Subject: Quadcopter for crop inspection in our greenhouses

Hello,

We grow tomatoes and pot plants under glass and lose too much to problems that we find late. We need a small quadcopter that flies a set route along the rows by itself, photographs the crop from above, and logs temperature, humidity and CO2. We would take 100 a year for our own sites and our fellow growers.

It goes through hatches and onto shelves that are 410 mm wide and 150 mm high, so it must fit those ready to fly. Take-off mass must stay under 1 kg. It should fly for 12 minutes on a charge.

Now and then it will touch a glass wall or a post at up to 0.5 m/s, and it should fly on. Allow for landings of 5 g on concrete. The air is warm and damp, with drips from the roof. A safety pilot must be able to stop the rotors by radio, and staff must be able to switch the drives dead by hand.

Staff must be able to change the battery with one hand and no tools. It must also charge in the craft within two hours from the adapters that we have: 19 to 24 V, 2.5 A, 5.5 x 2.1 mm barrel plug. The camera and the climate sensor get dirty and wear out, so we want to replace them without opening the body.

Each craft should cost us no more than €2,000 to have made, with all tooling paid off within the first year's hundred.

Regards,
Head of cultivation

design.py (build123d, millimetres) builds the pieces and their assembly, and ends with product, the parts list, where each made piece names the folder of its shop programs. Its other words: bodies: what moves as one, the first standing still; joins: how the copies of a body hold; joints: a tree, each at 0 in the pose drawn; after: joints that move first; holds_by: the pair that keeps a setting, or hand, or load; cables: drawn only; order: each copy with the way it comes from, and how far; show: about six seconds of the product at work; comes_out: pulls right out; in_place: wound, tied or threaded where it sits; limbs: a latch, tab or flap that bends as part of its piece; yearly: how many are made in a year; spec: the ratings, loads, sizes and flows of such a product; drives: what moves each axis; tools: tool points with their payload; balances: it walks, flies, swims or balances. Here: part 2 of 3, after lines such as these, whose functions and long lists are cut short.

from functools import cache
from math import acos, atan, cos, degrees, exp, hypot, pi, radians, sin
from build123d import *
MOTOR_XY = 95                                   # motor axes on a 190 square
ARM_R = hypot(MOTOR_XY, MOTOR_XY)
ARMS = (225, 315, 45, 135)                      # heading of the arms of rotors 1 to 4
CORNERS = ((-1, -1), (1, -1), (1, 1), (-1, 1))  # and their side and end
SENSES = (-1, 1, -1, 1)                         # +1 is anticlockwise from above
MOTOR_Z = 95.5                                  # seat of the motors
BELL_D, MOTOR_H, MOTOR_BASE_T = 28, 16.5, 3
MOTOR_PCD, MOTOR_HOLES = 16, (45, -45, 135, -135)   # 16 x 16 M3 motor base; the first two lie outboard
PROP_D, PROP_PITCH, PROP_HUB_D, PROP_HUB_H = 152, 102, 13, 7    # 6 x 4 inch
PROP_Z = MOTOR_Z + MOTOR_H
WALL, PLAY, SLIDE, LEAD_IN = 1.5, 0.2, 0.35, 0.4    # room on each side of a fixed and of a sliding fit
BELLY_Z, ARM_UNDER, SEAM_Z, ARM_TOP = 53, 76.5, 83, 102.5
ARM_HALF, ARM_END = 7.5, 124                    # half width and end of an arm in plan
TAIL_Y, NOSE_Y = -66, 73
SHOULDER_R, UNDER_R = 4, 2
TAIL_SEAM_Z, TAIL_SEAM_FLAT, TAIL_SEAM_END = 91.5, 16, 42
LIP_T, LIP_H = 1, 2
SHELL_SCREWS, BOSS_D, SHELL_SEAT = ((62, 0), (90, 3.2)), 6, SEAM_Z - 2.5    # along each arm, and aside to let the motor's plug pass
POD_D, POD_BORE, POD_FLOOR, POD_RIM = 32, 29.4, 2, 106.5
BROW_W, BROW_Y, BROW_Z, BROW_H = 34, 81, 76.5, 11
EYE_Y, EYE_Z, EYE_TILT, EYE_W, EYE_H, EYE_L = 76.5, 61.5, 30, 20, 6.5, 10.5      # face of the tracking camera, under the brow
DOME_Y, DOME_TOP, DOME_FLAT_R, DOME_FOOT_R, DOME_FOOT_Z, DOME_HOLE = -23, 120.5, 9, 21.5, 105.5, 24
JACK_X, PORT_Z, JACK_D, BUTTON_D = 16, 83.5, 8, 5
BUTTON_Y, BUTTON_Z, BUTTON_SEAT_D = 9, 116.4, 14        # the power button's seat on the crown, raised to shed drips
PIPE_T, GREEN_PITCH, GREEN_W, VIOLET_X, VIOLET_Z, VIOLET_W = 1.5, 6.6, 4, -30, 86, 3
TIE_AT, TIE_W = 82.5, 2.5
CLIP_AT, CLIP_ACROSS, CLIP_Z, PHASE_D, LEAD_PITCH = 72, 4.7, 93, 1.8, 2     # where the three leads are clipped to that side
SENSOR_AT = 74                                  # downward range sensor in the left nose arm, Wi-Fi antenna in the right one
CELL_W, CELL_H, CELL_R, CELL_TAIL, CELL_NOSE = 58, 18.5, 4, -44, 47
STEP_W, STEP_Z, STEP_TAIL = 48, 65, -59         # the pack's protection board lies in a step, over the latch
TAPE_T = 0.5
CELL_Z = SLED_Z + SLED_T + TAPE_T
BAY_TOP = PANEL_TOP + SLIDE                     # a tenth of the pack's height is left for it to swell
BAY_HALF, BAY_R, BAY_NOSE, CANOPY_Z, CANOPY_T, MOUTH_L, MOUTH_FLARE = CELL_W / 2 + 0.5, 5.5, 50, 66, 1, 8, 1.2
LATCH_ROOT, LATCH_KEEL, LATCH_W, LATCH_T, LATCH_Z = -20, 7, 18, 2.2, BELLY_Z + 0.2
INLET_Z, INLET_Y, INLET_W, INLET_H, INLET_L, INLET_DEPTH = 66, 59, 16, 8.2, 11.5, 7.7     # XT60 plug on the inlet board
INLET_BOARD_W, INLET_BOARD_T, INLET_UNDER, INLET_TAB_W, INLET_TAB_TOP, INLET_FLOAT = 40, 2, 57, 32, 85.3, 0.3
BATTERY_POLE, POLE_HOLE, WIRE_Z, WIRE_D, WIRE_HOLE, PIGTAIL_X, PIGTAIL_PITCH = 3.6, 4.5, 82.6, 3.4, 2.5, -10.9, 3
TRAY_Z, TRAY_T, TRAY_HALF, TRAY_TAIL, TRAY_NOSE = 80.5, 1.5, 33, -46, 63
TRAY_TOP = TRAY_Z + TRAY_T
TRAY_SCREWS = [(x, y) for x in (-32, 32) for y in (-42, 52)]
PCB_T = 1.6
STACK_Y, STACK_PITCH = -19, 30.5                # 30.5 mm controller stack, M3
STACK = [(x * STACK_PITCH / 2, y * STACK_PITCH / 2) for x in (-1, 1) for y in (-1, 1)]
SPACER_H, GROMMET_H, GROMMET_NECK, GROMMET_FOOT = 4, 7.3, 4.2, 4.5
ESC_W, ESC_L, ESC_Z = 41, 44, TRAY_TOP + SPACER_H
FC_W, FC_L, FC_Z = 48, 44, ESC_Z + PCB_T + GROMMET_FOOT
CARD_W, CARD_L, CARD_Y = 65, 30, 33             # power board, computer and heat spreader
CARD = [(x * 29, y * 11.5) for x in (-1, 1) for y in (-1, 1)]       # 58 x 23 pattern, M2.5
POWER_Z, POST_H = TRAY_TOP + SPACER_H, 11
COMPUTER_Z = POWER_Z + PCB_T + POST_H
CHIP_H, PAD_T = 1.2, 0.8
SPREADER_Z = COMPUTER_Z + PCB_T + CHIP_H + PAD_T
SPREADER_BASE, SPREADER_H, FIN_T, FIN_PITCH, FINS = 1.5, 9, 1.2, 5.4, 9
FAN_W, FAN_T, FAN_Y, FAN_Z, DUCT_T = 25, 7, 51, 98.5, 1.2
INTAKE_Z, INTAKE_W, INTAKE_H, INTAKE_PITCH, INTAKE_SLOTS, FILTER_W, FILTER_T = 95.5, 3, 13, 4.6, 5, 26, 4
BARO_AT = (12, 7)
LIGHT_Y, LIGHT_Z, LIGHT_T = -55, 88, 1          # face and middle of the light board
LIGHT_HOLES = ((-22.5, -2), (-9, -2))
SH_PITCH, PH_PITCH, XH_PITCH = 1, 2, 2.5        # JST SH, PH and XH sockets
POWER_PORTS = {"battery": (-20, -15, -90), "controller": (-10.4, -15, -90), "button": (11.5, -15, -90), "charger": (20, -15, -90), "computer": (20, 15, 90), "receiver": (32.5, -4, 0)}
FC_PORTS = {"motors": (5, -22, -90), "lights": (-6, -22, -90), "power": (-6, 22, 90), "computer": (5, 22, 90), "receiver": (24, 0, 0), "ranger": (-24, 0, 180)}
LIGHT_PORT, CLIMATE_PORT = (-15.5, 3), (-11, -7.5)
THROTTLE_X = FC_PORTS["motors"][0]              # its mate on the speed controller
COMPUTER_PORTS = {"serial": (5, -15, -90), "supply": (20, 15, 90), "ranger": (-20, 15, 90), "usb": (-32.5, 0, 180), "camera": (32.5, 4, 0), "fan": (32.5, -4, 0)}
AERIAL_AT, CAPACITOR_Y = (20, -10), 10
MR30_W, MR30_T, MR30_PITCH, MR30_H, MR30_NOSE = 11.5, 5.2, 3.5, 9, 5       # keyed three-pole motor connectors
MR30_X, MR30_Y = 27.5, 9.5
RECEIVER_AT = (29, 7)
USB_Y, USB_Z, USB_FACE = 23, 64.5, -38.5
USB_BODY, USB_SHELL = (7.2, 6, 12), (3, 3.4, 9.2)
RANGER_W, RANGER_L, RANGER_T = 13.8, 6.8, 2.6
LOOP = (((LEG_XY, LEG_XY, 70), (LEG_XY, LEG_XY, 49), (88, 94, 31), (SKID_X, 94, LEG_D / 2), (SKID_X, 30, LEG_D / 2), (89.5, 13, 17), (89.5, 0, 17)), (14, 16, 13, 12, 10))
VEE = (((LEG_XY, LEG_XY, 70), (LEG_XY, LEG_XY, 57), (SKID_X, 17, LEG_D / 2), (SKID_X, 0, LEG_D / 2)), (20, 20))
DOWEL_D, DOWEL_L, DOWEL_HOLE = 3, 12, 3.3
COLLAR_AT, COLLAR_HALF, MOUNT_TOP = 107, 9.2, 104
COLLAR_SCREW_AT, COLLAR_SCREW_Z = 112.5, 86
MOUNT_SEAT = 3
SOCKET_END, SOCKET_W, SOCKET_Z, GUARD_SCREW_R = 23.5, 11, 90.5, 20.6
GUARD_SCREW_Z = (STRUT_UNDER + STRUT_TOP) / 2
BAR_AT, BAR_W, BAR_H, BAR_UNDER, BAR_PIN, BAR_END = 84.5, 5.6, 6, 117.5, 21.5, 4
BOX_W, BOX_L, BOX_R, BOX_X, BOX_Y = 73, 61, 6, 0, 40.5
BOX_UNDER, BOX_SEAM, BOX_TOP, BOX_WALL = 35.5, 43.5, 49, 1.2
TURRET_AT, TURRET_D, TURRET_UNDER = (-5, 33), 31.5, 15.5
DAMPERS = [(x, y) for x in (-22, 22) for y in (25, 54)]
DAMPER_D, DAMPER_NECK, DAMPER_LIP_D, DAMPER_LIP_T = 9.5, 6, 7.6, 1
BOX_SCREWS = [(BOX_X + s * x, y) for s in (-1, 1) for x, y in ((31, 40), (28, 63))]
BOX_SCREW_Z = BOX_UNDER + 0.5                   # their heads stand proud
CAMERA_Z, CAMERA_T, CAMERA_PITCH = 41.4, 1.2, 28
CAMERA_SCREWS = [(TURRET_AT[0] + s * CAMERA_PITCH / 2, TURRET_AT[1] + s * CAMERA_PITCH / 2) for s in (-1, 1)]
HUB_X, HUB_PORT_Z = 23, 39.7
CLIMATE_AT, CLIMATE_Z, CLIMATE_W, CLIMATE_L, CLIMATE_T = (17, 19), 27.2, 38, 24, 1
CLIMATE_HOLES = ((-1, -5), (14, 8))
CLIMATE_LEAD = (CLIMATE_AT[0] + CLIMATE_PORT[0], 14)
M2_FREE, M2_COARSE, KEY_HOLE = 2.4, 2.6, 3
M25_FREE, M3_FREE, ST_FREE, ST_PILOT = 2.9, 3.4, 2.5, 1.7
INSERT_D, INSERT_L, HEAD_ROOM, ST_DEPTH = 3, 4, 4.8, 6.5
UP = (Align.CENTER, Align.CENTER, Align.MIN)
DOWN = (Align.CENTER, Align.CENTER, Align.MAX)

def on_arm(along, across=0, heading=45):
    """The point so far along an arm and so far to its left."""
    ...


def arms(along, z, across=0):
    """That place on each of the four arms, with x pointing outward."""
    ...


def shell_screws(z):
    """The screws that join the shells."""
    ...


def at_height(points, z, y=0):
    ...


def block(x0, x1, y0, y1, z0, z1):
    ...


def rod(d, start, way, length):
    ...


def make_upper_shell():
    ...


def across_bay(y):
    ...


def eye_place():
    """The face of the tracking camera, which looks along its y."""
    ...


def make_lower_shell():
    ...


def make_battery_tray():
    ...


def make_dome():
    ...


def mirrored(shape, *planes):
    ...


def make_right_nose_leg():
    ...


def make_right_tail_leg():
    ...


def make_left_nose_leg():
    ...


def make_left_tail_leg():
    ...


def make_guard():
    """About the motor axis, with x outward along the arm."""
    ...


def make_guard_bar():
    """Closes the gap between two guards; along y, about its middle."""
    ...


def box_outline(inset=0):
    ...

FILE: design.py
def make_module_housing():
    floor, rear = BOX_UNDER + BOX_WALL, BOX_Y - BOX_L / 2
    with BuildPart() as housing:
        extrude(Pos(0, 0, BOX_UNDER) * box_outline(), BOX_SEAM - BOX_UNDER, dir=(0, 0, 1))
        fillet(housing.faces().sort_by(Axis.Z)[0].edges(), 2)
        with Locations((*TURRET_AT, TURRET_UNDER)):
            Cylinder(TURRET_D / 2, BOX_UNDER - TURRET_UNDER, align=UP)
        rings = [e for e in housing.edges().filter_by(GeomType.CIRCLE) if abs(e.radius - TURRET_D / 2) < 0.01]
        fillet(rings, 3)
        extrude(Pos(0, 0, floor) * box_outline(BOX_WALL), BOX_SEAM - floor, dir=(0, 0, 1), mode=Mode.SUBTRACT)
        with BuildSketch(Plane((*TURRET_AT, TURRET_UNDER + BOX_WALL))):
            Circle(TURRET_D / 2 - 3)
        with BuildSketch(Plane((*TURRET_AT, TURRET_UNDER + 4))):
            Circle(TURRET_D / 2 - BOX_WALL)
        with BuildSketch(Plane((*TURRET_AT, floor))):
            Circle(TURRET_D / 2 - BOX_WALL)
        loft(ruled=True, mode=Mode.SUBTRACT)
        with Locations(*at_height(BOX_SCREWS, floor)):
            Cylinder(3.6, BOX_SCREW_Z + 2 - floor, align=UP)
        with Locations(*at_height(CAMERA_SCREWS, floor)):
            Cylinder(2.5, CAMERA_Z - floor, align=UP)
        with Locations((*CLIMATE_AT, CLIMATE_Z + CLIMATE_T)):
            with Locations(*CLIMATE_HOLES):
                Cylinder(2.5, floor - CLIMATE_Z - CLIMATE_T, align=UP)
                Cylinder(ST_PILOT / 2, ST_DEPTH, align=UP, mode=Mode.SUBTRACT)
        with Locations(*at_height(BOX_SCREWS, BOX_SCREW_Z)):
            Cylinder(ST_FREE / 2, 6, mode=Mode.SUBTRACT)
            Cylinder(HEAD_ROOM / 2, 4, align=DOWN, mode=Mode.SUBTRACT)
        with Locations(*at_height(CAMERA_SCREWS, CAMERA_Z)):
            Cylinder(ST_PILOT / 2, ST_DEPTH, align=DOWN, mode=Mode.SUBTRACT)
        with Locations((*TURRET_AT, TURRET_UNDER)):
            Cylinder(7.6, 6, mode=Mode.SUBTRACT)
        with BuildSketch(Plane((*CLIMATE_LEAD, floor))):            # passes a four-pole JST SH plug
            RectangleRounded(7, 3.4, 1)
        extrude(amount=2, both=True, mode=Mode.SUBTRACT)
        with Locations((HUB_X, rear, HUB_PORT_Z)):                  # the hub's socket comes through, flush with the outside
            Box(USB_SHELL[2] + 2 * PLAY, 4, USB_SHELL[1] + 2 * PLAY, mode=Mode.SUBTRACT)
    return housing.part


def make_module_lid():
    with BuildPart() as lid:
        extrude(Pos(0, 0, BOX_SEAM) * box_outline(), BOX_TOP - BOX_SEAM, dir=(0, 0, 1))
        fillet(lid.faces().sort_by(Axis.Z)[-1].edges(), 3)
        with BuildPart(mode=Mode.SUBTRACT) as room:
            extrude(Pos(0, 0, BOX_SEAM) * box_outline(BOX_WALL), BOX_TOP - WALL - BOX_SEAM, dir=(0, 0, 1))
            fillet(room.faces().sort_by(Axis.Z)[-1].edges(), 1.5)
        for s in (-1, 1):                                           # tabs that centre it in the housing
            with Locations((BOX_X + s * (BOX_W / 2 - BOX_WALL - PLAY - LIP_T / 2), BOX_Y + 9, BOX_SEAM - LIP_H)):
                Box(LIP_T, 12, LIP_H, align=UP)
                with Locations((s * PLAY, 0, LIP_H)):
                    Box(LIP_T + 2 * PLAY, 12, BOX_TOP - BOX_SEAM - 1.4, align=UP)
        with Locations(*at_height(BOX_SCREWS, BOX_SCREW_Z + 2)):
            Cylinder(2.6, BOX_TOP - WALL - BOX_SCREW_Z - 2, align=UP)
            Cylinder(ST_PILOT / 2, 5.5, align=UP, mode=Mode.SUBTRACT)
        with Locations(*at_height(DAMPERS, BOX_TOP)):
            Cylinder(DAMPER_NECK / 2, WALL, align=DOWN, mode=Mode.SUBTRACT)
    return lid.part


TRAY_WINDOWS = ((0, STACK_Y - 3, 22, 24),)      # x, y, width, length
# The battery leads and the pigtail run in an open slot; then the notch of the USB lead, and the corners in the nose
TRAY_NOTCHES = ((0, 4, 18, 12), (-3, 11, 39, 14), (0, TRAY_NOSE, INLET_TAB_W + 1, 114), (-TRAY_HALF, USB_Y + 6, 8, 9), *((s * 35, TRAY_NOSE, 20, 13) for s in (-1, 1)))
TRAY_CORNER = 2.5


def tray_outline():
    """The edge and the windows of the electronics tray"""
    with BuildSketch() as outline:
        with Locations((0, (TRAY_TAIL + TRAY_NOSE) / 2)):
            RectangleRounded(2 * TRAY_HALF + 4, TRAY_NOSE - TRAY_TAIL, 4)
        for x, y, w, l in TRAY_WINDOWS + TRAY_NOTCHES:
            with Locations((x, y)):
                RectangleRounded(w, l, TRAY_CORNER, mode=Mode.SUBTRACT)
    return outline.sketch


TRAY_HOLES = {M2_FREE: TRAY_SCREWS, M25_FREE: [(x, y + CARD_Y) for x, y in CARD], M3_FREE: [(x, y + STACK_Y) for x, y in STACK]}


def make_electronics_tray():
    with BuildPart() as tray:
        extrude(tray_outline(), TRAY_T)
        for d, places in TRAY_HOLES.items():
            with Locations(*places):
                Hole(d / 2)
    return tray.part


def make_heat_spreader():
    with BuildPart() as spreader:
        with BuildSketch():
            RectangleRounded(CARD_W, CARD_L, 3)
        extrude(amount=SPREADER_BASE)
        with GridLocations(FIN_PITCH, 0, FINS, 1):
            Box(FIN_T, CARD_L, SPREADER_H, align=UP)
        with Locations(*CARD):
            Hole(M25_FREE / 2)
    return spreader.part


PIPE_BACK = LIGHT_Y - 1.4       # the pipes end just short of their lamps


def green_pipe_outline():
    inner, outer = (GREEN_PITCH - GREEN_W) / 2, (GREEN_PITCH + GREEN_W) / 2
    front, bar = TAIL_Y - PIPE_BACK - 0.2, TAIL_Y + WALL - PIPE_BACK
    return [(-outer, 0), (-outer, front), (-inner, front), (-inner, bar), (inner, bar), (inner, front), (outer, front), (outer, 0)]


def violet_pipe_outline():
    return [(-VIOLET_W / 2, 0), (-VIOLET_W / 2, -5.6), (VIOLET_W / 2, -7.4), (VIOLET_W / 2, 0)]


def light_pipe(outline):
    with BuildPart() as pipe:
        with BuildSketch():
            Polygon(*outline, align=None)
        extrude(amount=PIPE_T, dir=(0, 0, 1))
    return pipe.part


def make_green_light_pipe():
    return light_pipe(green_pipe_outline())


def make_violet_light_pipe():
    return light_pipe(violet_pipe_outline())


# Outlines of the boards
LIGHT_OUTLINE = ((-33.5, -7), (-5.5, -7), (-5.5, 0), (9, 0), (9, 7), (-33.5, 7))
CLIMATE_OUTLINE = ((-CLIMATE_W / 2, -CLIMATE_L / 2), (CLIMATE_W / 2, -CLIMATE_L / 2), (CLIMATE_W / 2, CLIMATE_L / 2), (-2, CLIMATE_L / 2), (-2, 5), (-11, -3), (-CLIMATE_W / 2, -3))
INLET_OUTLINE = tuple((s * x, z - INLET_Z) for s in (1, -1) for x, z in
                      ((INLET_BOARD_W / 2, INLET_UNDER), (INLET_BOARD_W / 2, TRAY_Z - INLET_FLOAT), (INLET_TAB_W / 2, TRAY_Z - INLET_FLOAT), (INLET_TAB_W / 2, INLET_TAB_TOP))[::s])
BOARD_CORNER, CARD_CORNER, M2_BOARD_HOLE, M25_BOARD_HOLE = 1, 3, 2.4, 2.7


def rectangle(w, l):
    return (-w / 2, -l / 2), (w / 2, -l / 2), (w / 2, l / 2), (-w / 2, l / 2)


def board_outline(corners, radius):
    with BuildSketch() as outline:
        Polygon(*corners, align=None)
        fillet(outline.vertices(), radius)
    return outline.sketch


def board(corners, radius, holes, d, thickness):
    with BuildPart() as bare:
        extrude(board_outline(corners, radius), thickness)
        with Locations(*holes):
            Hole(d / 2)
    return bare.part


def make_power_board():
    return board(rectangle(CARD_W, CARD_L), CARD_CORNER, CARD, M25_BOARD_HOLE, PCB_T)


def make_inlet_board():
    with BuildPart() as bare:
        add(board(INLET_OUTLINE, 0.5, [(s * BATTERY_POLE, 0) for s in (-1, 1)], POLE_HOLE, INLET_BOARD_T))
        with Locations(*[(s * BATTERY_POLE, WIRE_Z - INLET_Z) for s in (-1, 1)]):
            Hole(WIRE_HOLE / 2)
    return bare.part


def make_flight_controller():
    return board(rectangle(FC_W, FC_L), CARD_CORNER, STACK, GROMMET_NECK, PCB_T)


def make_light_board():
    return board(LIGHT_OUTLINE, BOARD_CORNER, LIGHT_HOLES, M2_BOARD_HOLE, LIGHT_T)


def make_climate_board():
    return board(CLIMATE_OUTLINE, BOARD_CORNER, CLIMATE_HOLES, M2_BOARD_HOLE, CLIMATE_T)


# ================================================================ Bought units

STATOR_D, STATOR_H, STATOR_Z, SLOTS, POLES, AIR_GAP = 22, 7, 5.5, 12, 14, 0.25
TUBE_D, BEARING_D, BEARING_H, SHAFT_D, BEARINGS = 11, 9, 4, 4, (1.5, 9)      # 684 ball bearings
YOKE_BORE, YOKE_Z, CAP_Z, PROP_SHAFT_D, PROP_SHAFT_L = 26.2, 4.5, 13.5, 5, 14


def turned(*profile):
    """A round piece from its half section of (radius, z) points."""
    with BuildPart() as piece:
        with BuildSketch(Plane.XZ):
            Polygon(*profile, align=None)
        revolve(axis=Axis.Z)
    return piece.part


def ring(outside, bore, height, z=0):
    return turned((bore / 2, z), (outside / 2, z), (outside / 2, z + height), (bore / 2, z + height))


def of_blocks(*blocks, less=()):
    with BuildPart() as piece:
        add(list(blocks))
        if less:
            add(list(less), mode=Mode.SUBTRACT)
    return piece.part


def make_motor_base():
    with BuildPart() as base:
        Cylinder(BELL_D / 2 - 0.5, MOTOR_BASE_T, align=UP)
        Cylinder(TUBE_D / 2, BEARINGS[1] + BEARING_H, align=UP)
        Hole(BEARING_D / 2 - 0.5)
        Cylinder(BEARING_D / 2, BEARINGS[0] + BEARING_H, align=UP, mode=Mode.SUBTRACT)
        with Locations((0, 0, BEARINGS[1])):
            Cylinder(BEARING_D / 2, BEARING_H, align=UP, mode=Mode.SUBTRACT)
        with PolarLocations(MOTOR_PCD / 2, 4, MOTOR_HOLES[0]):
            Hole(1.5)
        with PolarLocations(12, 3, -90, 270):
            Hole(4.5)
    return base.part


def make_motor_stator():
    with BuildPart() as stator:
        with BuildSketch(Plane.XY.offset(STATOR_Z)):
            Circle(STATOR_D / 2)
            Circle(STATOR_D / 2 - 0.8, mode=Mode.SUBTRACT)
            with PolarLocations(STATOR_D / 2, SLOTS, 180 / SLOTS):
                Rectangle(3, 1.4, mode=Mode.SUBTRACT)
            with PolarLocations(8.3, SLOTS):
                Rectangle(4.4, 1.6)
            Circle(6.6)
            Circle(TUBE_D / 2, mode=Mode.SUBTRACT)
        extrude(amount=STATOR_H)
    return stator.part


def make_motor_winding():
    with BuildPart() as coil:
        with Locations((8.35, 0, STATOR_Z + STATOR_H / 2)):
            Box(3.3, 3.4, STATOR_H + 2.4)
            fillet(coil.edges().filter_by(Axis.X), 1.1)
            Box(4, 1.6, STATOR_H, mode=Mode.SUBTRACT)
    with BuildPart() as winding:
        with PolarLocations(0, SLOTS):
            add(coil.part)
        add(ring(15.4, 14, 0.8, STATOR_Z - 1.5))
    return winding.part


def make_motor_magnets():
    with BuildPart() as magnets:
        add(ring(YOKE_BORE, STATOR_D + 2 * AIR_GAP, STATOR_H, STATOR_Z))
        with PolarLocations(STATOR_D / 2 + 0.7, POLES):
            Box(2, 0.8, 3 * MOTOR_H, mode=Mode.SUBTRACT)
    return magnets.part


def make_motor_yoke():
    return ring(BELL_D, YOKE_BORE, CAP_Z - YOKE_Z, YOKE_Z)


def make_motor_cap():
    hub = BEARINGS[1] + BEARING_H
    with BuildPart() as cap:
        add(turned((SHAFT_D / 2, hub), (2.8, hub), (2.8, hub + 0.5), (4.5, hub + 0.5), (4.5, MOTOR_H - 2), (YOKE_BORE / 2, MOTOR_H - 2), (YOKE_BORE / 2, CAP_Z), (BELL_D / 2, CAP_Z),
                   (BELL_D / 2, CAP_Z + 1.3), (BELL_D / 2 - 1.3, MOTOR_H - 0.7), (PROP_HUB_D / 2, MOTOR_H), (SHAFT_D / 2, MOTOR_H)))
        with PolarLocations(9.4, 6):
            Hole(2.8)
    return cap.part


def make_motor_shaft():
    r, clip, top = SHAFT_D / 2, BEARINGS[0], MOTOR_H + PROP_SHAFT_L
    return turned((0, 0.2), (r, 0.2), (r, clip - 0.65), (1.6, clip - 0.65), (1.6, clip), (r, clip), (r, MOTOR_H), (PROP_SHAFT_D / 2, MOTOR_H), (PROP_SHAFT_D / 2, top - 0.5), (r, top), (0, top))


def make_motor_clip():
    return of_blocks(ring(7, 3.2, 0.6), less=[block(0, 4, -1.35, 1.35, 0, 1)])


def make_bearing_outer():
    """Balls and shields are drawn as part of the rings"""
    return ring(BEARING_D, 5.7, BEARING_H)


def make_bearing_inner():
    return ring(5.6, SHAFT_D, BEARING_H)


BLADE = ((4, 7.5, 2.4), (14, 11, 1.9), (26, 14.5, 1.5), (42, 16, 1.2), (58, 14, 1), (70, 10, 0.8), (PROP_D / 2 - 0.1, 4.5, 0.6))   # radius, chord, thickness


def blade_section(r, chord, thick):
    """A cambered section, set to the pitch; its leading edge is toward +y."""
    slope = min(degrees(atan(PROP_PITCH / (2 * pi * r))), 24)
    place = Pos(r, 0, PROP_HUB_H / 2 + r / 100) * Rot(slope, 0, 0) * Plane.YZ.location
    with BuildSketch() as section:
        with BuildLine():
            nose, tail = (chord / 2, 0), (-chord / 2, 0)
            Spline(nose, (chord * 0.2, thick * 0.75), (-chord * 0.2, thick * 0.6), tail, tangents=((-0.3, 1), (-1, -0.15)))
            Spline(tail, (-chord * 0.2, -thick * 0.1), (chord * 0.2, -thick * 0.25), nose, tangents=((1, -0.05), (1, 0.3)))
        make_face()
    return place * section.sketch.face()


@cache
def make_propeller_ccw():
    with BuildPart() as blade:
        loft([blade_section(*row) for row in BLADE])
    with BuildPart() as propeller:
        Cylinder(PROP_HUB_D / 2, PROP_HUB_H, align=UP, rotation=(0, 0, 90))
        with PolarLocations(0, 2):
            add(blade.part)
        Hole(PROP_SHAFT_D / 2 + 0.03)
    return propeller.part


def make_propeller_cw():
    return mirrored(make_propeller_ccw(), Plane.XZ)


def xt60(play=0):
    """The keyed section of an XT60 socket: the corners at its minus pole are cut off, so it mates one way only."""
    w, h = 6.7 + play, 2.9 + play
    with BuildSketch(Plane.XZ) as section:
        Polygon((w, -h), (w, h), (1.8 - w, h), (-w, h - 1.8), (-w, 1.8 - h), (1.8 - w, -h), align=None)
    return section.sketch


def mr30_nose(grip=0):
    """The keyed nose of an MR30 socket, which is what a plug's shroud takes."""
    w, t = MR30_W / 2 - 0.8 - grip, MR30_T / 2 - 0.8 - grip
    with BuildPart() as nose:
        with BuildSketch():
            Polygon((-t, -w), (t - 1.2, -w), (t, 1.2 - w), (t, w - 1.2), (t - 1.2, w), (-t, w), align=None)
        extrude(amount=MR30_NOSE)
    return nose.part


def make_motor_socket():
    """Stands on the tray, with three links toward -x to the pads of the speed controller."""
    pad = ESC_Z + PCB_T + 0.4 - TRAY_TOP
    return of_blocks(block(-MR30_T / 2, MR30_T / 2, -MR30_W / 2, MR30_W / 2, 0, MR30_H), Pos(0, 0, MR30_H) * mr30_nose(),
                     *[block(ESC_W / 2 - 1.8 - MR30_X, 0, k * MR30_PITCH - 0.8, k * MR30_PITCH + 0.8, pad, pad + 1.2) for k in (-1, 0, 1)])


def make_motor_plug():
    return of_blocks(block(-MR30_T / 2, MR30_T / 2, -MR30_W / 2, MR30_W / 2, 0, MR30_H), less=[mr30_nose(USB_GRIP)])


def make_battery():
    seat, top = INLET_Y - INLET_L + INLET_DEPTH, CELL_Z + CELL_H
    with BuildPart() as pack:
        with BuildSketch(across_bay(CELL_NOSE)):
            with Locations((0, CELL_Z + CELL_H / 2)):
                RectangleRounded(CELL_W, CELL_H, CELL_R)
        extrude(amount=CELL_NOSE - CELL_TAIL)
        add(block(-STEP_W / 2, STEP_W / 2, STEP_TAIL, CELL_TAIL, STEP_Z, top))
        extrude(Pos(0, seat, INLET_Z) * xt60(), seat - CELL_NOSE, dir=(0, -1, 0))
        chamfer(pack.faces().sort_by(Axis.Y)[-1].edges(), 0.6)
        for s in (-1, 1):
            add(rod(3.5, (s * BATTERY_POLE, seat, INLET_Z), (0, -1, 0), 6.5), mode=Mode.SUBTRACT)
    return pack.part


def make_battery_tape():
    """Under the cells, ahead of the latch."""
    return of_blocks(block(-CELL_W / 2 + CELL_R + 1, CELL_W / 2 - CELL_R - 1, LATCH_ROOT + 2, CELL_NOSE - 5, CELL_Z - TAPE_T, CELL_Z))


def make_battery_inlet():
    """XT60 plug for boards, about the face that it stands on."""
    seat = INLET_DEPTH - INLET_L
    with BuildPart() as inlet:
        add(block(-INLET_W / 2, INLET_W / 2, -INLET_L, 0, -INLET_H / 2, INLET_H / 2))
        extrude(Pos(0, seat, 0) * xt60(PLAY), INLET_DEPTH, dir=(0, -1, 0), mode=Mode.SUBTRACT)
        chamfer(inlet.faces().sort_by(Axis.Y)[0].inner_wires()[0].edges(), 0.6)
        for s in (-1, 1):
            add([rod(3.5, (s * BATTERY_POLE, seat, 0), (0, -1, 0), 6), rod(POLE_HOLE - PLAY, (s * BATTERY_POLE, 0, 0), (0, 1, 0), INLET_BOARD_T + 1)])
    return inlet.part


def make_speed_controller():
    with BuildPart() as esc:
        add(board(rectangle(ESC_W, ESC_L), CARD_CORNER, STACK, 3.2, PCB_T))
        for z, align in ((0, DOWN), (PCB_T, UP)):
            with Locations(*[(x, y, z) for x in (-14, 14) for y in (-5.6, 5.6)]):
                with GridLocations(0, 3.7, 1, 3):
                    Box(3.3, 3.3, 1, align=align)                   # 24 MOSFETs
        with Locations((0, 0, PCB_T)):
            with GridLocations(18, 2.8, 2, 8):
                Box(3.2, 1.8, 1.6, align=UP)                        # ceramic capacitors
            with GridLocations(7, 11, 2, 2):
                Box(5, 5, 0.9, align=UP)                            # a controller for each motor
            with GridLocations(ESC_W - 2, 2 * MR30_Y, 2, 2):
                with GridLocations(0, MR30_PITCH, 1, 3):
                    Box(2, 2.4, 0.4, align=UP)                      # phase pads
            with Locations((THROTTLE_X, 2 - ESC_L / 2)):
                Box(8, 4, 2.9, align=UP)
        with Locations(*[(s * BATTERY_POLE, ESC_L / 2 - 2.5) for s in (-1, 1)]):
            Box(4.5, 5, 3.6, align=DOWN)                            # battery pads
    return esc.part


def make_capacitor():
    """Lying across the battery pads of the speed controller, about their top."""
    reach = CAPACITOR_Y - STACK_Y - ESC_L / 2
    return of_blocks(rod(8, (-7.5, 0, 3), (1, 0, 0), 15), *[block(s * BATTERY_POLE - 0.4, s * BATTERY_POLE + 0.4, -reach - 3.5, -1.5, 0, 0.6) for s in (-1, 1)])


def make_computer():
    with BuildPart() as computer:
        add(board(rectangle(CARD_W, CARD_L), CARD_CORNER, CARD, M25_BOARD_HOLE, PCB_T))
        with Locations((0, 0, PCB_T)):
            Box(15, 15, CHIP_H, align=UP)                           # processor
            with Locations((-16, 0), (16, 0)):
                Box(10, 14, 1, align=UP)                            # memory and storage
        with Locations(*[Pos(x, y) * Rot(0, 0, heading) for x, y, heading in COMPUTER_PORTS.values()]):
            Box(4, 6.5, 2.9, align=(Align.MAX, Align.CENTER, Align.MAX))        # keyed sockets
        with Locations(AERIAL_AT):
            Cylinder(1.3, 2.4, align=DOWN)                          # U.FL socket
    return computer.part


def make_fan():
    """Blows toward -y; frame and rotor are drawn as one piece"""
    with BuildPart() as fan:
        with BuildSketch(Plane.XZ):
            RectangleRounded(FAN_W, FAN_W, 1)
            Circle(FAN_W / 2 - 0.6, mode=Mode.SUBTRACT)
            Circle(6)
            with GridLocations(20, 20, 2, 2):
                Circle(1.2, mode=Mode.SUBTRACT)
        extrude(amount=-FAN_T)
        with BuildSketch(Plane.XZ):
            with PolarLocations(8.7, 4, 45):
                Rectangle(7, 1.2)                                   # spokes
        extrude(amount=-1)
        add([Rot(0, 72 * k, 0) * Pos(8.3, FAN_T / 2 + 0.6, 0) * Rot(35, 0, 0) * block(-3, 3, -0.3, 0.3, -3, 3) for k in range(5)])
    return fan.part


def make_air_filter():
    """A little wider than its slot, which grips it."""
    return of_blocks(block(-FILTER_W / 2, FILTER_W / 2, -FILTER_T, 0, FAN_Z - FAN_W / 2 - INTAKE_Z, INTAKE_H / 2 + 1.5))


def make_barometer_foam():
    """Keeps draught and light off the sensor."""
    return of_blocks(block(-3.5, 3.5, -4.6, 2.8, 0, 3.5), less=[block(-2.3, 2.3, -3.7, 1.8, 0, 1.3)])


def make_wifi_antenna():
    return of_blocks(block(-7, 7, -2.5, 2.5, 0, 0.4))


def make_thermal_pad():
    """1 thick when free, squeezed by a fifth."""
    return of_blocks(block(-7, 7, -7, 7, 0, PAD_T))


def make_receiver():
    return of_blocks(block(-5.5, 5.5, -9, 9, 0, 1.6), block(-4, 4, -5, 5, 1.6, 3))


def make_antenna():
    return of_blocks(rod(15, (0, 0, 0), (0, 0, -1), 2))


def make_charge_socket():
    """5.5 x 2.1 barrel socket; the outside of the panel is z = 0, and z points out."""
    r = JACK_D / 2
    return of_blocks(turned((0, -9), (5, -9), (5, -WALL), (r, -WALL), (r, 8), (r - 0.5, 8.5), (2.8, 8.5), (2.8, -1), (1, -1), (1, 7), (0, 7)),
                     *[block(s * 2 - 1, s * 2 + 1, -0.3, 0.3, -11, -9) for s in (-1, 1)])


def make_socket_nut():
    return turned((JACK_D / 2, 0), (5.2, 0), (5.2, 1.6), (4.8, 2), (JACK_D / 2, 2))


def make_power_button():
    """Case and plunger are drawn as one piece"""
    r = BUTTON_D / 2
    return of_blocks(block(-3.5, 3.5, -3.5, 3.5, -9, -WALL), turned((0, -WALL), (r, -WALL), (r, 6), (1.6, 6), (1.6, 9), (1.2, 9.5), (0, 9.5)),
                     *[block(s * 1.5 - 0.7, s * 1.5 + 0.7, -0.3, 0.3, -11, -9) for s in (-1, 1)])


def make_button_nut():
    return turned((BUTTON_D / 2, 0), (3.4, 0), (3.4, 1.3), (3.1, 1.6), (BUTTON_D / 2, 1.6))


USB_W, USB_T, USB_L, USB_OUT, USB_GRIP = 8.3, 2.5, 6.2, 6.65, 0.02     # USB Type-C: the plug's shell, how far it enters and stands out of its overmould; what the socket's springs take up


def make_usb_socket():
    (deep, wide, high), (nose, thick, broad) = USB_BODY, USB_SHELL
    return of_blocks(block(0, nose, -thick / 2, thick / 2, -broad / 2, broad / 2), block(nose, deep, -wide / 2, wide / 2, -high / 2, high / 2),
                     less=[block(0, USB_L, USB_GRIP - USB_T / 2, USB_T / 2 - USB_GRIP, -USB_W / 2, USB_W / 2)])


def make_flank_plug():
    face = USB_L - USB_OUT
    with BuildPart() as plug:
        with BuildSketch(Plane.XZ):
            Polygon((face, 6), (-12.5, 6), (-12.5, -9), (-9.5, -9), (-9.5, -6), (-8.5, -6), (-8, -10.5), (-4, -10.5), (-3.5, -5.5), (face, -5), align=None)
        extrude(amount=4, both=True)
        fillet(plug.edges().filter_by(Axis.Y).group_by(Axis.Z)[-1], 1.5)
        add(block(face, USB_L, -USB_T / 2, USB_T / 2, -USB_W / 2, USB_W / 2))
    return plug.part


def make_module_plug():
    face = USB_L - USB_OUT
    with BuildPart() as plug:
        add(block(-6, 20, -8.5, face, -3.3, 3.3))
        fillet(plug.edges(), 1.2)
        add(block(-USB_W / 2, USB_W / 2, face, USB_L, -USB_T / 2, USB_T / 2))
    return plug.part


def make_hub():
    """About the mouth of its socket, which is flush with the housing's rear face."""
    floor, (_, thick, broad) = BOX_UNDER + BOX_WALL - HUB_PORT_Z, USB_SHELL
    return of_blocks(block(-9, 7.5, BOX_WALL + PLAY, 24, floor, -1.6), block(-broad / 2, broad / 2, 0, USB_BODY[0], -thick / 2, thick / 2), block(-3, 3, 11, 17, -1.6, -0.7), block(-9, -5.5, 4, 22, -1.6, 1.3),
                     less=[block(-USB_W / 2, USB_W / 2, 0, USB_L, USB_GRIP - USB_T / 2, USB_T / 2 - USB_GRIP)])


def make_crop_camera():
    lens = TURRET_UNDER + 1 - CAMERA_Z
    with BuildPart() as camera:
        add(board(rectangle(32, 32), 2, [(s * CAMERA_PITCH / 2, s * CAMERA_PITCH / 2) for s in (-1, 1)], ST_FREE, CAMERA_T))
        Box(17, 17, 7, align=DOWN)
        add(turned((0, -7), (6, -7), (6, lens + 7), (7, lens + 7), (7, lens), (5.5, lens), (5, lens + 1), (0, lens + 0.4)))    # M12 x 0.5 lens
        add(block(6, 10, -7, 1, CAMERA_T, 4))
    return camera.part


def make_tracking_camera():
    with BuildPart() as camera:
        add(block(-EYE_W / 2, EYE_W / 2, -EYE_L, 0, -EYE_H / 2, EYE_H / 2))
        chamfer(camera.faces().sort_by(Axis.Y)[-1].edges(), 0.5)
        add(rod(5, (0, 0, 0), (0, 1, 0), 0.6))                      # lens
    return camera.part


def make_range_sensor():
    """Looks toward -z."""
    return of_blocks(block(-RANGER_W / 2, RANGER_W / 2, -RANGER_L / 2, RANGER_L / 2, 0, RANGER_T), block(-2.7, 2.7, -1.5, 1.5, -1.1, 0))


def make_damper():
    """About the top of the module's lid."""
    gap, neck, lip = BELLY_Z - BOX_TOP, DAMPER_NECK / 2, DAMPER_LIP_D / 2
    with BuildPart() as damper:
        with BuildSketch(Plane.XZ):
            with BuildLine():
                Polyline((lip, 0), (neck, 0), (neck, -WALL), (lip, -WALL), (neck, -WALL - DAMPER_LIP_T), (2, -WALL - DAMPER_LIP_T), (2, gap + WALL + DAMPER_LIP_T),
                         (neck, gap + WALL + DAMPER_LIP_T), (lip, gap + WALL), (neck, gap + WALL), (neck, gap), (lip, gap))
                ThreePointArc((lip, gap), (DAMPER_D / 2, gap / 2), (lip, 0))
            make_face()
        revolve(axis=Axis.Z)
    return damper.part


def make_grommet():
    """8 long when free; the lock nut above it sets the squeeze."""
    neck, top = GROMMET_NECK / 2, GROMMET_FOOT + PCB_T
    return turned((1.5, 0), (3, 0), (3, GROMMET_FOOT), (neck, GROMMET_FOOT), (neck, top), (2.7, top), (2.7, GROMMET_H), (1.5, GROMMET_H))


def make_post():
    with BuildPart() as post:
        with BuildSketch():
            RegularPolygon(2.25, 6, major_radius=False)
            Circle(1.25, mode=Mode.SUBTRACT)
        extrude(amount=POST_H)
    return post.part


def make_cable_tie():
    """Round an arm that runs along x."""
    under, top = ARM_UNDER, ARM_TOP + 0.45
    with BuildPart() as tie:
        with BuildSketch(Plane.YZ) as loop:
            with Locations((0, (under + top) / 2)):
                Rectangle(2 * ARM_HALF, top - under)
            fillet(loop.vertices().group_by(Axis.Y)[-1], SHOULDER_R - 0.3)
            fillet(loop.vertices().group_by(Axis.Y)[0], UNDER_R)
            inside = loop.sketch_local
            offset(amount=1)
            add(inside, mode=Mode.SUBTRACT)
        extrude(amount=TIE_W / 2, both=True)
        add(block(-2.3, 2.3, ARM_HALF - 3, ARM_HALF + 2, under - 5, under - 0.3))
    return tie.part


# ================================================================ Standard parts

def screw(d, length, head_d, head_h, drive):
    """A pan or button head screw with its recess."""
    with BuildPart() as piece:
        add(turned((0, -length), (d / 2 - 0.25, -length), (d / 2, 0.25 - length), (d / 2, 0), (head_d / 2, 0), (head_d / 2, head_h * 0.35), (head_d * 0.42, head_h * 0.75), (head_d * 0.28, head_h), (0, head_h)))
        with BuildSketch(Plane.XY.offset(head_h)):
            if drive:
                RegularPolygon(drive / 2, 6, major_radius=False)
            else:
                Rectangle(d, 0.5)
                Rectangle(0.5, d)
        extrude(amount=-0.6 * head_h, mode=Mode.SUBTRACT)
    return piece.part


def nut(d, flats, height, collar=0):
    with BuildPart() as piece:
        with BuildSketch():
            RegularPolygon(flats / 2, 6, major_radius=False)
        extrude(amount=height)
        if collar:
            with Locations((0, 0, height)):
                Cone(flats * 0.47, flats * 0.4, collar, align=UP)
        Hole(d / 2)
    return piece.part


FLIP = Rot(180, 0, 0)


if __name__ == "__main__":
    motors = arms(ARM_R, MOTOR_Z)
    bearing_seats = [m * Pos(0, 0, z) for m in motors for z in BEARINGS]
    motor_hole = lambda m, a, drop: m * Pos(*on_arm(MOTOR_PCD / 2, 0, a), -drop) * FLIP
    guard_pins = [Rot(0, 0, a) * Pos(ARM_R, 0, 0) * Rot(0, 0, turn) * Pos(GUARD_SCREW_R, 0, GUARD_SCREW_Z) * Rot(90 if turn > 0 else -90, 0, 0) for a in ARMS for turn in (-45, 45)]
    guard_bar, bar_places = make_guard_bar(), [Rot(0, 0, a) * Pos(MOTOR_XY + BAR_AT, 0, 0) for a in (0, 90, 180, 270)]
    guard_pins += [p * Pos(0, s * (MOTOR_XY - BAR_PIN), BAR_UNDER + BAR_H - SOCKET_W / 2) for p in bar_places for s in (-1, 1)]     # 9 to 16 hold the bars
    stack = lambda z: [Pos(*p) for p in at_height(STACK, z, STACK_Y)]
    card = lambda z: [Pos(*p) for p in at_height(CARD, z, CARD_Y)]
    tail_port = lambda x: Pos(x, TAIL_Y, PORT_Z) * Rot(90, 0, 0)
    light_place = Pos(0, LIGHT_Y + LIGHT_T, LIGHT_Z) * Rot(90, 0, 0)
    climate_place = Pos(*CLIMATE_AT, CLIMATE_Z)
    hub_place = Pos(HUB_X, BOX_Y - BOX_L / 2, HUB_PORT_Z)
    motor_ports = [Pos(sx * MR30_X, STACK_Y + sy * MR30_Y, TRAY_TOP) * Rot(0, 0, 90 - 90 * sx) for sx, sy in CORNERS]
    arm_floors = arms(SENSOR_AT, ARM_UNDER + WALL)

    base, stator, winding, outer, inner = make_motor_base(), make_motor_stator(), make_motor_winding(), make_bearing_outer(), make_bearing_inner()
    magnets, yoke, cap, shaft, clip = make_motor_magnets(), make_motor_yoke(), make_motor_cap(), make_motor_shaft(), make_motor_clip()
    anticlockwise, clockwise = make_propeller_ccw(), make_propeller_cw()
    guard, damper, grommet, post, ranger = make_guard(), make_damper(), make_grommet(), make_post(), make_range_sensor()
    motor_socket, motor_plug = make_motor_socket(), make_motor_plug()
    insert, dowel = ring(INSERT_D, 2, INSERT_L, -INSERT_L), of_blocks(rod(DOWEL_D, (0, 0, 0), (0, 0, 1), DOWEL_L))
    card_spacer, spreader_spacer = ring(5, 2.7, SPACER_H), ring(5, 2.7, CHIP_H + PAD_T)
    m2x6, m2x14 = screw(2, 6, 4, 1.6, 0), screw(2, 14, 4, 1.6, 0)
    m3x5, m3x8, m3x20 = (screw(3, length, 5.7, 1.65, 2) for length in (5, 8, 20))
    m25x10, m25x12 = (screw(2.5, length, 4.7, 1.4, 1.5) for length in (10, 12))
    tapping = screw(2.2, 6.5, 4.2, 1.8, 0)
    m2_nut, m3_nut, m5_nut = nut(2, 4, 1.6, 0.6), nut(3, 5.5, 2.9, 1.1), nut(5, 8, 4.7, 1.5)

    assembly = Compound(children=[
        Location() * make_lower_shell(),  # Lower shell-1
        Location() * make_upper_shell(),  # Upper shell-1
        Pos(0, DOME_Y, 0) * make_dome(),  # Dome-1
        Location() * make_left_tail_leg(),  # Left tail leg-1
        Location() * make_right_tail_leg(),  # Right tail leg-1
        Location() * make_right_nose_leg(),  # Right nose leg-1
        Location() * make_left_nose_leg(),  # Left nose leg-1
        Pos(-LOOP[0][-1][0], DOWEL_L / 2, LOOP[0][-1][2]) * Rot(90, 0, 0) * dowel,  # Skid dowel-1

        Pos(VEE[0][-1][0], DOWEL_L / 2, VEE[0][-1][2]) * Rot(90, 0, 0) * dowel,  # Skid dowel-2
        *[p * guard_bar for p in bar_places],  # Guard bar
        *[p * guard for p in arms(ARM_R, 0)],  # Guard
        *[p * Pos(0, 0, SOCKET_W / 2) * m2x14 for p in guard_pins],  # Guard screw
        *[p * FLIP * Pos(0, 0, SOCKET_W / 2) * m2_nut for p in guard_pins],  # Guard nut
        *[p * Rot(-90 * s, 0, 0) * tapping for s in (-1, 1) for p in arms(COLLAR_SCREW_AT, COLLAR_SCREW_Z, s * COLLAR_HALF)],  # Collar screw
        *[p * FLIP * insert for p in shell_screws(SEAM_Z)],  # Shell insert
        *[p * FLIP * m2x6 for p in shell_screws(SHELL_SEAT)],  # Shell screw, thread lock
        Rot(0, 0, ARMS[3]) * Pos(TIE_AT, 0, 0) * make_cable_tie(),  # Cable tie-1
        Pos(0, FAN_Y, FAN_Z) * make_fan(),  # Fan-1
        Pos(0, NOSE_Y - WALL, INTAKE_Z) * make_air_filter(),  # Air filter-1

        *[m * base for m in motors],  # Motor base
        *[m * stator for m in motors],  # Motor stator
        *[m * winding for m in motors],  # Motor winding
        *[p * outer for p in bearing_seats],  # Motor bearing outer ring
        *[p * inner for p in bearing_seats],  # Motor bearing inner ring
        *[m * magnets for m in motors],  # Motor rotor magnets
        *[m * yoke for m in motors],  # Motor rotor yoke
        *[m * cap for m in motors],  # Motor bell
        *[m * shaft for m in motors],  # Motor shaft
        *[m * Pos(0, 0, BEARINGS[0] - 0.6) * clip for m in motors],  # Motor clip
        *[p * Pos(0, 0, MR30_H) * motor_plug for p in motor_ports],  # Motor plug
        *[motor_hole(m, a, POD_FLOOR) * m3x5 for m in motors for a in MOTOR_HOLES[2:]],  # Motor screw, thread lock
        *[motor_hole(m, a, POD_FLOOR + MOUNT_SEAT) * m3x8 for m in motors for a in MOTOR_HOLES[:2]],  # Mount screw, thread lock
        *[Pos(*on_arm(ARM_R, 0, a), PROP_Z) * clockwise for a, s in zip(ARMS, SENSES) if s < 0],  # Propeller CW
        *[Pos(*on_arm(ARM_R, 0, a), PROP_Z) * anticlockwise for a, s in zip(ARMS, SENSES) if s > 0],  # Propeller CCW
        *[p * m5_nut for p in arms(ARM_R, PROP_Z + PROP_HUB_H)],  # Lock nut

        Location() * make_battery_tray(),  # Battery tray-1
        Location() * make_battery(),  # Battery-1
        Location() * make_battery_tape(),  # Battery tape-1
        Pos(0, INLET_Y, INLET_Z) * make_battery_inlet(),  # Battery inlet-1
        Pos(0, INLET_Y + INLET_BOARD_T, INLET_Z) * Rot(90, 0, 0) * make_inlet_board(),  # Inlet board-1
        tail_port(JACK_X) * make_charge_socket(),  # Charge socket-1
        tail_port(JACK_X) * make_socket_nut(),  # Socket nut-1
        Pos(0, BUTTON_Y, BUTTON_Z) * make_power_button(),  # Power button-1
        Pos(0, BUTTON_Y, BUTTON_Z) * make_button_nut(),  # Button nut-1
        light_place * make_light_board(),  # Light board-1
        *[light_place * Pos(*p) * FLIP * tapping for p in LIGHT_HOLES],  # Light board screw
        Pos(0, PIPE_BACK, TAIL_SEAM_Z - PIPE_T - 0.1) * make_green_light_pipe(),  # Green light pipe-1
        Pos(VIOLET_X, PIPE_BACK, VIOLET_Z - PIPE_T) * make_violet_light_pipe(),  # Violet light pipe-1
        Pos(0, BROW_Y - WALL, BROW_Z) * Rot(90, 0, 0) * ranger,  # Range sensor-1
        arm_floors[3] * ranger,  # Range sensor-2
        arm_floors[2] * make_wifi_antenna(),  # Wi-Fi antenna-1
        eye_place() * make_tracking_camera(),  # Tracking camera-1
        Pos(USB_FACE, USB_Y, USB_Z) * make_usb_socket(),  # USB socket-1

        Pos(0, 0, TRAY_Z) * make_electronics_tray(),  # Electronics tray-1
        *[Pos(*p, TRAY_Z) * insert for p in TRAY_SCREWS],  # Tray insert
        *[Pos(*p, TRAY_TOP) * m2x6 for p in TRAY_SCREWS],  # Tray screw, thread lock
        *[p * FLIP * m3x20 for p in stack(TRAY_Z)],  # Stack screw
        *[p * m3_nut for p in stack(TRAY_TOP)],  # Stack foot nut
        Pos(0, STACK_Y, ESC_Z) * make_speed_controller(),  # Speed controller-1
        Pos(0, CAPACITOR_Y, ESC_Z + PCB_T) * make_capacitor(),  # Capacitor-1
        *[p * motor_socket for p in motor_ports],  # Motor socket
        *[p * grommet for p in stack(ESC_Z + PCB_T)],  # Grommet
        Pos(0, STACK_Y, FC_Z) * make_flight_controller(),  # Flight controller-1
        Pos(BARO_AT[0], STACK_Y + BARO_AT[1], FC_Z + PCB_T) * make_barometer_foam(),  # Barometer foam-1
        *[p * m3_nut for p in stack(ESC_Z + PCB_T + GROMMET_H)],  # Stack nut
        *[p * FLIP * m25x12 for p in card(TRAY_Z)],  # Post screw, thread lock
        *[p * card_spacer for p in card(TRAY_TOP)],  # Board spacer
        Pos(0, CARD_Y, POWER_Z) * make_power_board(),  # Power board-1
        *[p * post for p in card(POWER_Z + PCB_T)],  # Post
        Pos(0, CARD_Y, COMPUTER_Z) * make_computer(),  # Computer-1
        Pos(0, CARD_Y, SPREADER_Z - PAD_T) * make_thermal_pad(),  # Thermal pad-1
        *[p * spreader_spacer for p in card(COMPUTER_Z + PCB_T)],  # Spreader spacer
        Pos(0, CARD_Y, SPREADER_Z) * make_heat_spreader(),  # Heat spreader-1
        *[p * m25x10 for p in card(SPREADER_Z + SPREADER_BASE)],  # Spreader screw, thread lock
        Pos(*RECEIVER_AT, TRAY_TOP) * make_receiver(),  # Receiver-1
        Pos(0, DOME_Y, DOME_TOP - WALL) * make_antenna(),  # Antenna-1

        *[Pos(*p, BOX_TOP) * damper for p in DAMPERS],  # Damper
        Location() * make_module_lid(),  # Module lid-1
        Location() * make_module_housing(),  # Module housing-1
        *[Pos(*p, BOX_SCREW_Z) * FLIP * tapping for p in BOX_SCREWS],  # Module screw
        Pos(*TURRET_AT, CAMERA_Z) * make_crop_camera(),  # Crop camera-1
        *[Pos(*p, CAMERA_Z + CAMERA_T) * tapping for p in CAMERA_SCREWS],  # Camera screw
        hub_place * make_hub(),  # USB hub-1
        climate_place * make_climate_board(),  # Climate board-1
        *[climate_place * Pos(*p) * FLIP * tapping for p in CLIMATE_HOLES],  # Climate board screw
        Pos(USB_FACE, USB_Y, USB_Z) * make_flank_plug(),  # Flank plug-1
        hub_place * make_module_plug(),  # Module plug-1
    ])


# ================================================================ The product

def copies(name, *numbers):
    return [f"{name}-{n}" for n in numbers]


def several(name, count):
    return copies(name, *range(1, count + 1))


def pair(name, n):
    """The two copies that belong to rotor n."""
    return copies(name, 2 * n - 1, 2 * n)


def put(names, way=None, travel=30):
    names = [names] if isinstance(names, str) else names
    return {"put": names, **({"from": list(way), "travel": travel} if way else {})}


def lead(d, colour, *points, start=None, end=None):
    """A cable through points of the airframe, with its heading at each end."""
    p = [Vector(q) for q in points]
    ways = [Vector(start) if start else p[1] - p[0], *((b - a).normalized() + (c - b).normalized() for a, b, c in zip(p, p[1:], p[2:])), Vector(end) if end else p[-1] - p[-2]]
    return {"d": d, "finish": f"{colour} rubber", "through": [["airframe", [round(v, 2) for v in q], [round(v, 3) for v in w.normalized()]] for q, w in zip(p, ways)]}


def cores(count, pitch, *points, start, end, rows):
    """Thin cores side by side; rows: the way that they are lined up at each point, from the red one on."""
    return [lead(0.6, CORE_COLOURS[k], *(Vector(p) + Vector(row).normalized() * pitch * (k - (count - 1) / 2) for p, row in zip(points, rows)), start=start, end=end) for k in range(count)]


def down_arm(along, flank, z):
    """A point in the right nose arm, so far toward its flank."""
    return Vector(*on_arm(along, -flank), z)


def motor_lead(sx, sy, k):
    """Phase k (-1, 0, 1) of the motor on side sx at end sy: down the arm, through its clip, and round a loop over the flight controller to its plug.
    The loop lets the upper shell lift 50 while the plug is in, which is room for a hand."""
    z, plug_y, plug_top = CLIP_Z - k * LEAD_PITCH, STACK_Y + sy * MR30_Y - sy * k * MR30_PITCH, TRAY_TOP + 2 * MR30_H
    in_arm = [down_arm(ARM_R - BELL_D / 2 + 0.5, k * LEAD_PITCH, MOTOR_Z + 1.7), down_arm(112, 1 + 1.9 * k, MOTOR_Z + 1.2 - 0.6 * k), down_arm(101, 3.6 + 0.9 * k, z + 1.5 + 0.2 * k),
              *(down_arm(along, CLIP_ACROSS, z) for along in (SHELL_SCREWS[1][0], CLIP_AT, SHELL_SCREWS[0][0]))]
    loop = ([(38.5, 25, z + 0.5), (34, 15, z + 4.5), (25, 10.5 + 0.4 * k, z + 10), (14.5 - k, 8 + 1.2 * k, 105 - 1.5 * k), (10.5 - 2 * k, 0.5, 105.5 - k), (13.5 - 1.8 * k, -7 - 2.6 * k, 106)] if sy > 0 else
            [(38, -39.5, z + 2), (28, -44.5 - 0.7 * k, z + 7.5 + 0.2 * k), (17, -45.5 - 1.5 * k, 102.4 - k), (11.8 - 1.8 * k, -39, 103.4 - 0.5 * k), (14.2 - 1.4 * k, -31.3 + 2.2 * k, 105 - 0.4 * k)])
    points = [*((p.X, sy * p.Y, p.Z) for p in in_arm), *loop, (MR30_X - 6.5, plug_y, plug_top + 6.2), (MR30_X - 1.8, plug_y, plug_top + 4.4), (MR30_X, plug_y, plug_top)]
    return lead(PHASE_D, "black", *((sx * x, y, z) for x, y, z in points), end=BELOW)


def port(ports, name, y, z, aside=0):
    """Where a lead enters that socket of a board."""
    x, edge, heading = ports[name]
    return (x + aside - 1.5 * cos(radians(heading)), y + edge - 1.5 * sin(radians(heading)), z + PCB_T + 1.2)


def computer_port(name, aside=0):
    x, edge, _ = COMPUTER_PORTS[name]
    return (x + aside, CARD_Y + edge, COMPUTER_Z - 1.5)


power_port = lambda name, aside=0: port(POWER_PORTS, name, CARD_Y, POWER_Z, aside)
fc_port = lambda name: port(FC_PORTS, name, STACK_Y, FC_Z)
to_left = lambda p: (-p.X, p.Y, p.Z)
ON_CANOPY = BAY_TOP + CANOPY_T + PLAY
POLARITY, CORE_COLOURS = ((1, "red"), (-1, "black")), ("red", "black", "yellow", "white", "blue", "green")
NOSE, TAIL, RIGHT, LEFT, ABOVE, BELOW = (0, 1, 0), (0, -1, 0), (1, 0, 0), (-1, 0, 0), (0, 0, 1), (0, 0, -1)

# Rails and what they feed
#   Battery, 14.8 V (16.8 full), 10 A in hover, 34 A at full throttle and 42 A at most on a full pack, whose own protection trips at 60 A: XT60 plug on the inlet board.
#     Drive rail, through the inlet board's main switch (two MOSFETs with a soft start), 14 AWG pair: speed controller (4 x 35 A) with its capacitor.
#       Motors 1 to 4, 2.4 A in hover and 10.5 A at most each: three 20 AWG leads from channels 1 to 4, by keyed MR30 plugs. No brakes or encoders: the controller reads the idle phase.
#     Power board, 1.2 A out or 2 A of charge in: a three-core pigtail, fused on the inlet board; its third core works the main switch.
#   Charge, 19 to 24 V 2.5 A from a mains adapter: charge socket, pair, and the power board's charger, which gives 2 A up to 16.8 V.
#   5 V 2 A from a converter of its own on the power board, enabled by the power button: flight controller (0.4 A, four cores with battery sense).
#     From it: receiver, downward range sensor and light board (four cores each); six cores of throttle and current to the speed controller; three of serial link to the computer.
#   5 V 3 A from the power board's second converter, enabled likewise: computer (1.5 A with all that it feeds, 24 AWG pair on a 2 A JST PH plug).
#     From it: fan, forward range sensor and tracking camera; by USB, the outside cable and the hub, crop camera and climate board.
#   3.3 V 0.15 A from a regulator on the flight controller; 3.3 V 0.2 A from one on the climate board.
#   Stop: the power button opens the main switch, and the drives are dead; in flight, the safety pilot's radio switch cuts all four throttles,
#     and the receiver's switched output opens the main switch by way of the power board. It holds its state on a lost link.
# Plugs: no two sockets of the power board are alike (battery XH 3, charger XH 2, computer PH 2, flight controller SH 4, button SH 2, receiver GH 2).
#   On the flight controller the serial link is SH 3, the throttles are SH 6, and every SH 4 has 5 V on pin 1 and ground on pin 2.
# The JST plugs on the leads and the plugs of the antennas are left undrawn
cables = [
    *[motor_lead(sx, sy, k) for sx, sy in CORNERS for k in (-1, 0, 1)],
    # Inlet board to speed controller and to power board: soldered on the bench, they lie on the roof of the battery bay, in the tray's open slot
    *[lead(WIRE_D, colour, *((s * BATTERY_POLE, y, z) for y, z in ((INLET_Y, WIRE_Z), *((y, ON_CANOPY + WIRE_D / 2) for y in (44, 33, 22)), (STACK_Y + ESC_L / 2, ESC_Z - 1.8))), start=TAIL, end=TAIL) for s, colour in POLARITY],
    *[lead(1.3, CORE_COLOURS[k + 1], (PIGTAIL_X + k * PIGTAIL_PITCH, INLET_Y, WIRE_Z), *((PIGTAIL_X + 2 * k, y, ON_CANOPY + 1) for y in (44, 24)), (-12 + 2.2 * k, 13.5, 80.2), (-16 + 2.5 * k, 8.5, 84.3), (-19.5 + 2.5 * k, 13, 88.5),
           power_port("battery", XH_PITCH * k), start=TAIL, end=NOSE) for k in (-1, 0, 1)],
    # Charge socket and button to the power board, and that to the computer
    *[lead(1.6, colour, (JACK_X - 2 * s, TAIL_Y + 11, PORT_Z), (22.5 - 1.2 * s, -46 + 0.8 * s, 85.5 + 0.6 * s), (33, -37, 87.5 + 0.9 * s), (33.5, -10, 87.5 + 0.9 * s), (29.5, 1, 88 + 0.9 * s), (22.5 - s, 9 - 0.5 * s, 88.8 + 0.4 * s),
           power_port("charger", -s * XH_PITCH / 2), start=NOSE, end=NOSE) for s, colour in POLARITY],
    # The button's pair makes a loop over the flight controller, for lifting the shell
    *[lead(0.9, colour, (-1.5 * s, BUTTON_Y, BUTTON_Z - 11), (0.5 - s, 7.5, 101.5), (2 - 0.6 * s, 1, 98.8), (2 - 0.6 * s, -16, 98.8), (5.75, -19.75 - 0.6 * s, 98.8), (9.5 + 0.6 * s, -16, 98.8), (9.5 + 0.6 * s, -2, 98.8),
           (11 + 0.6 * s, 10, 95.5), power_port("button", s * SH_PITCH / 2), start=BELOW, end=NOSE) for s, colour in POLARITY],
    *[lead(1.3, colour, power_port("computer", s * PH_PITCH / 2), *((COMPUTER_PORTS["supply"][0] + s * PH_PITCH / 2, y, z) for y, z in ((50.5, 88.8), (53.6, 90), (54.9, 93), (53.6, 96), (50.5, 97.1))), computer_port("supply", s * PH_PITCH / 2), start=NOSE, end=TAIL) for s, colour in POLARITY],
    # Flight controller to power board, computer, speed controller, lights, receiver and downward range sensor
    # The two sockets of the power lead face each other, so it makes half a twist and joins pin 1 to pin 1
    *cores(4, 1, fc_port("power"), (-7.7, 6, 95.8), (-10, 10.5, 95), (-10.6, 15, 91), power_port("controller"), start=NOSE, end=NOSE, rows=[LEFT, (-1, 0, -1), (0, -1, -2), (3, -2, -2), RIGHT]),
    *cores(3, 1, fc_port("computer"), computer_port("serial"), start=NOSE, end=NOSE, rows=[RIGHT] * 2),
    *cores(6, 1, fc_port("motors"), (THROTTLE_X, -44.6, 92), (THROTTLE_X, STACK_Y - ESC_L / 2, ESC_Z + PCB_T + 1.5), start=TAIL, end=NOSE, rows=[RIGHT] * 3),
    *cores(4, 1, fc_port("lights"), (-10.5, -47.5, 93), (LIGHT_PORT[0], LIGHT_Y + LIGHT_T + 1.5, LIGHT_Z + LIGHT_PORT[1]), start=TAIL, end=TAIL, rows=[RIGHT] * 3),
    *cores(4, 0.8, fc_port("receiver"), (30, STACK_Y, 95), (34, -12, 94), (33.5, 4, 92), (RECEIVER_AT[0] + 2, RECEIVER_AT[1] + 4, TRAY_TOP + 3), start=RIGHT, end=BELOW, rows=[NOSE, NOSE, (-1, 0, -1), LEFT, LEFT]),
    *cores(4, 0.8, fc_port("ranger"), (-30, STACK_Y, 94.5), (-34, -11, 92), (-34.5, 10, 87.5), (-39.5, 27, 87.3), to_left(down_arm(SHELL_SCREWS[0][0], CLIP_ACROSS, 87.3)), to_left(down_arm(67.5, 2.5, 84.8)),
           to_left(down_arm(SENSOR_AT - 3, 0, ARM_UNDER + WALL + RANGER_T)), start=LEFT, end=BELOW, rows=[TAIL, TAIL, (-1, 0, 1), ABOVE, ABOVE, ABOVE, (-1, 0, 1), (-1, 1, 0)]),
    # Receiver to power board, to open the drives' main switch by radio
    *cores(2, 0.8, (RECEIVER_AT[0] + 2, RECEIVER_AT[1] + 7.3, TRAY_TOP + 1.6), (35.5, 18.5, 86.5), (36.5, 25, 88.5), power_port("receiver"), start=ABOVE, end=LEFT, rows=[(1, -1, 0), (2, -1, 0), (2, 1, 0), NOSE]),
    # Computer to forward range sensor, tracking camera, fan (with a loop for lifting the shell) and Wi-Fi antenna
    *cores(4, 0.8, computer_port("ranger"), (-20, 55, 95.5), (-19.5, 62, 88), (-12, 65.8, 82), (-3, 69.5, 77.5), (0, BROW_Y - WALL - RANGER_T, BROW_Z), start=NOSE, end=NOSE, rows=[RIGHT, RIGHT, RIGHT, (1, 0, 1), (1, -1, 1), RIGHT]),
    *cores(4, 0.8, computer_port("camera"), (37.5, 41, 96.5), (34.5, 50, 93), (27.5, 59, 88), (19, 65, 85), (10, 65, 79), (5.5, 64.2, 71.5), (eye_place() * Pos(5.25, -EYE_L, 0)).position,
           start=RIGHT, end=(0, cos(radians(EYE_TILT)), -sin(radians(EYE_TILT))), rows=[NOSE, (-1, 0, 1), ABOVE, ABOVE, ABOVE, (-1, 0, 1), LEFT, LEFT]),
    *cores(2, 0.7, computer_port("fan"), (39.5, 33, 98.5), (38.5, 44, 99.3), (33, 56.5, 98.5), (26, 65, 98), (19.5, 63, 100), (19, 54.5, 100.5), (FAN_W / 2, FAN_Y + 1, FAN_Z + 1), start=RIGHT, end=LEFT, rows=[ABOVE] * 8),
    lead(1.1, "black", (AERIAL_AT[0] + 1.3, CARD_Y + AERIAL_AT[1], COMPUTER_Z - 1.6), (26.5, 28, 94.5), (33, 35.5, 90), down_arm(SHELL_SCREWS[0][0], -CLIP_ACROSS, 87), down_arm(68, -2, 82.5), down_arm(SENSOR_AT - 3, 0, ARM_UNDER + WALL + 0.4), start=(1, 0.5, 0), end=BELOW),
    # Coaxial lead to the antenna in the dome, with a loop for lifting the shell; USB from the computer to the flank, and round behind the module to its hub
    lead(1.1, "black", (RECEIVER_AT[0] - 3, RECEIVER_AT[1] + 4, TRAY_TOP + 3), (26, 8.5, 93), (21, 4, 99.5), (8, 4, 101.5), (-3, -2, 102.5), (-6.5, -14, 102.5), (-6.5, -28, 102.5), (1, -32, 103.5), (5, -26, 108), (0, DOME_Y, DOME_TOP - WALL - 2), start=ABOVE, end=ABOVE),
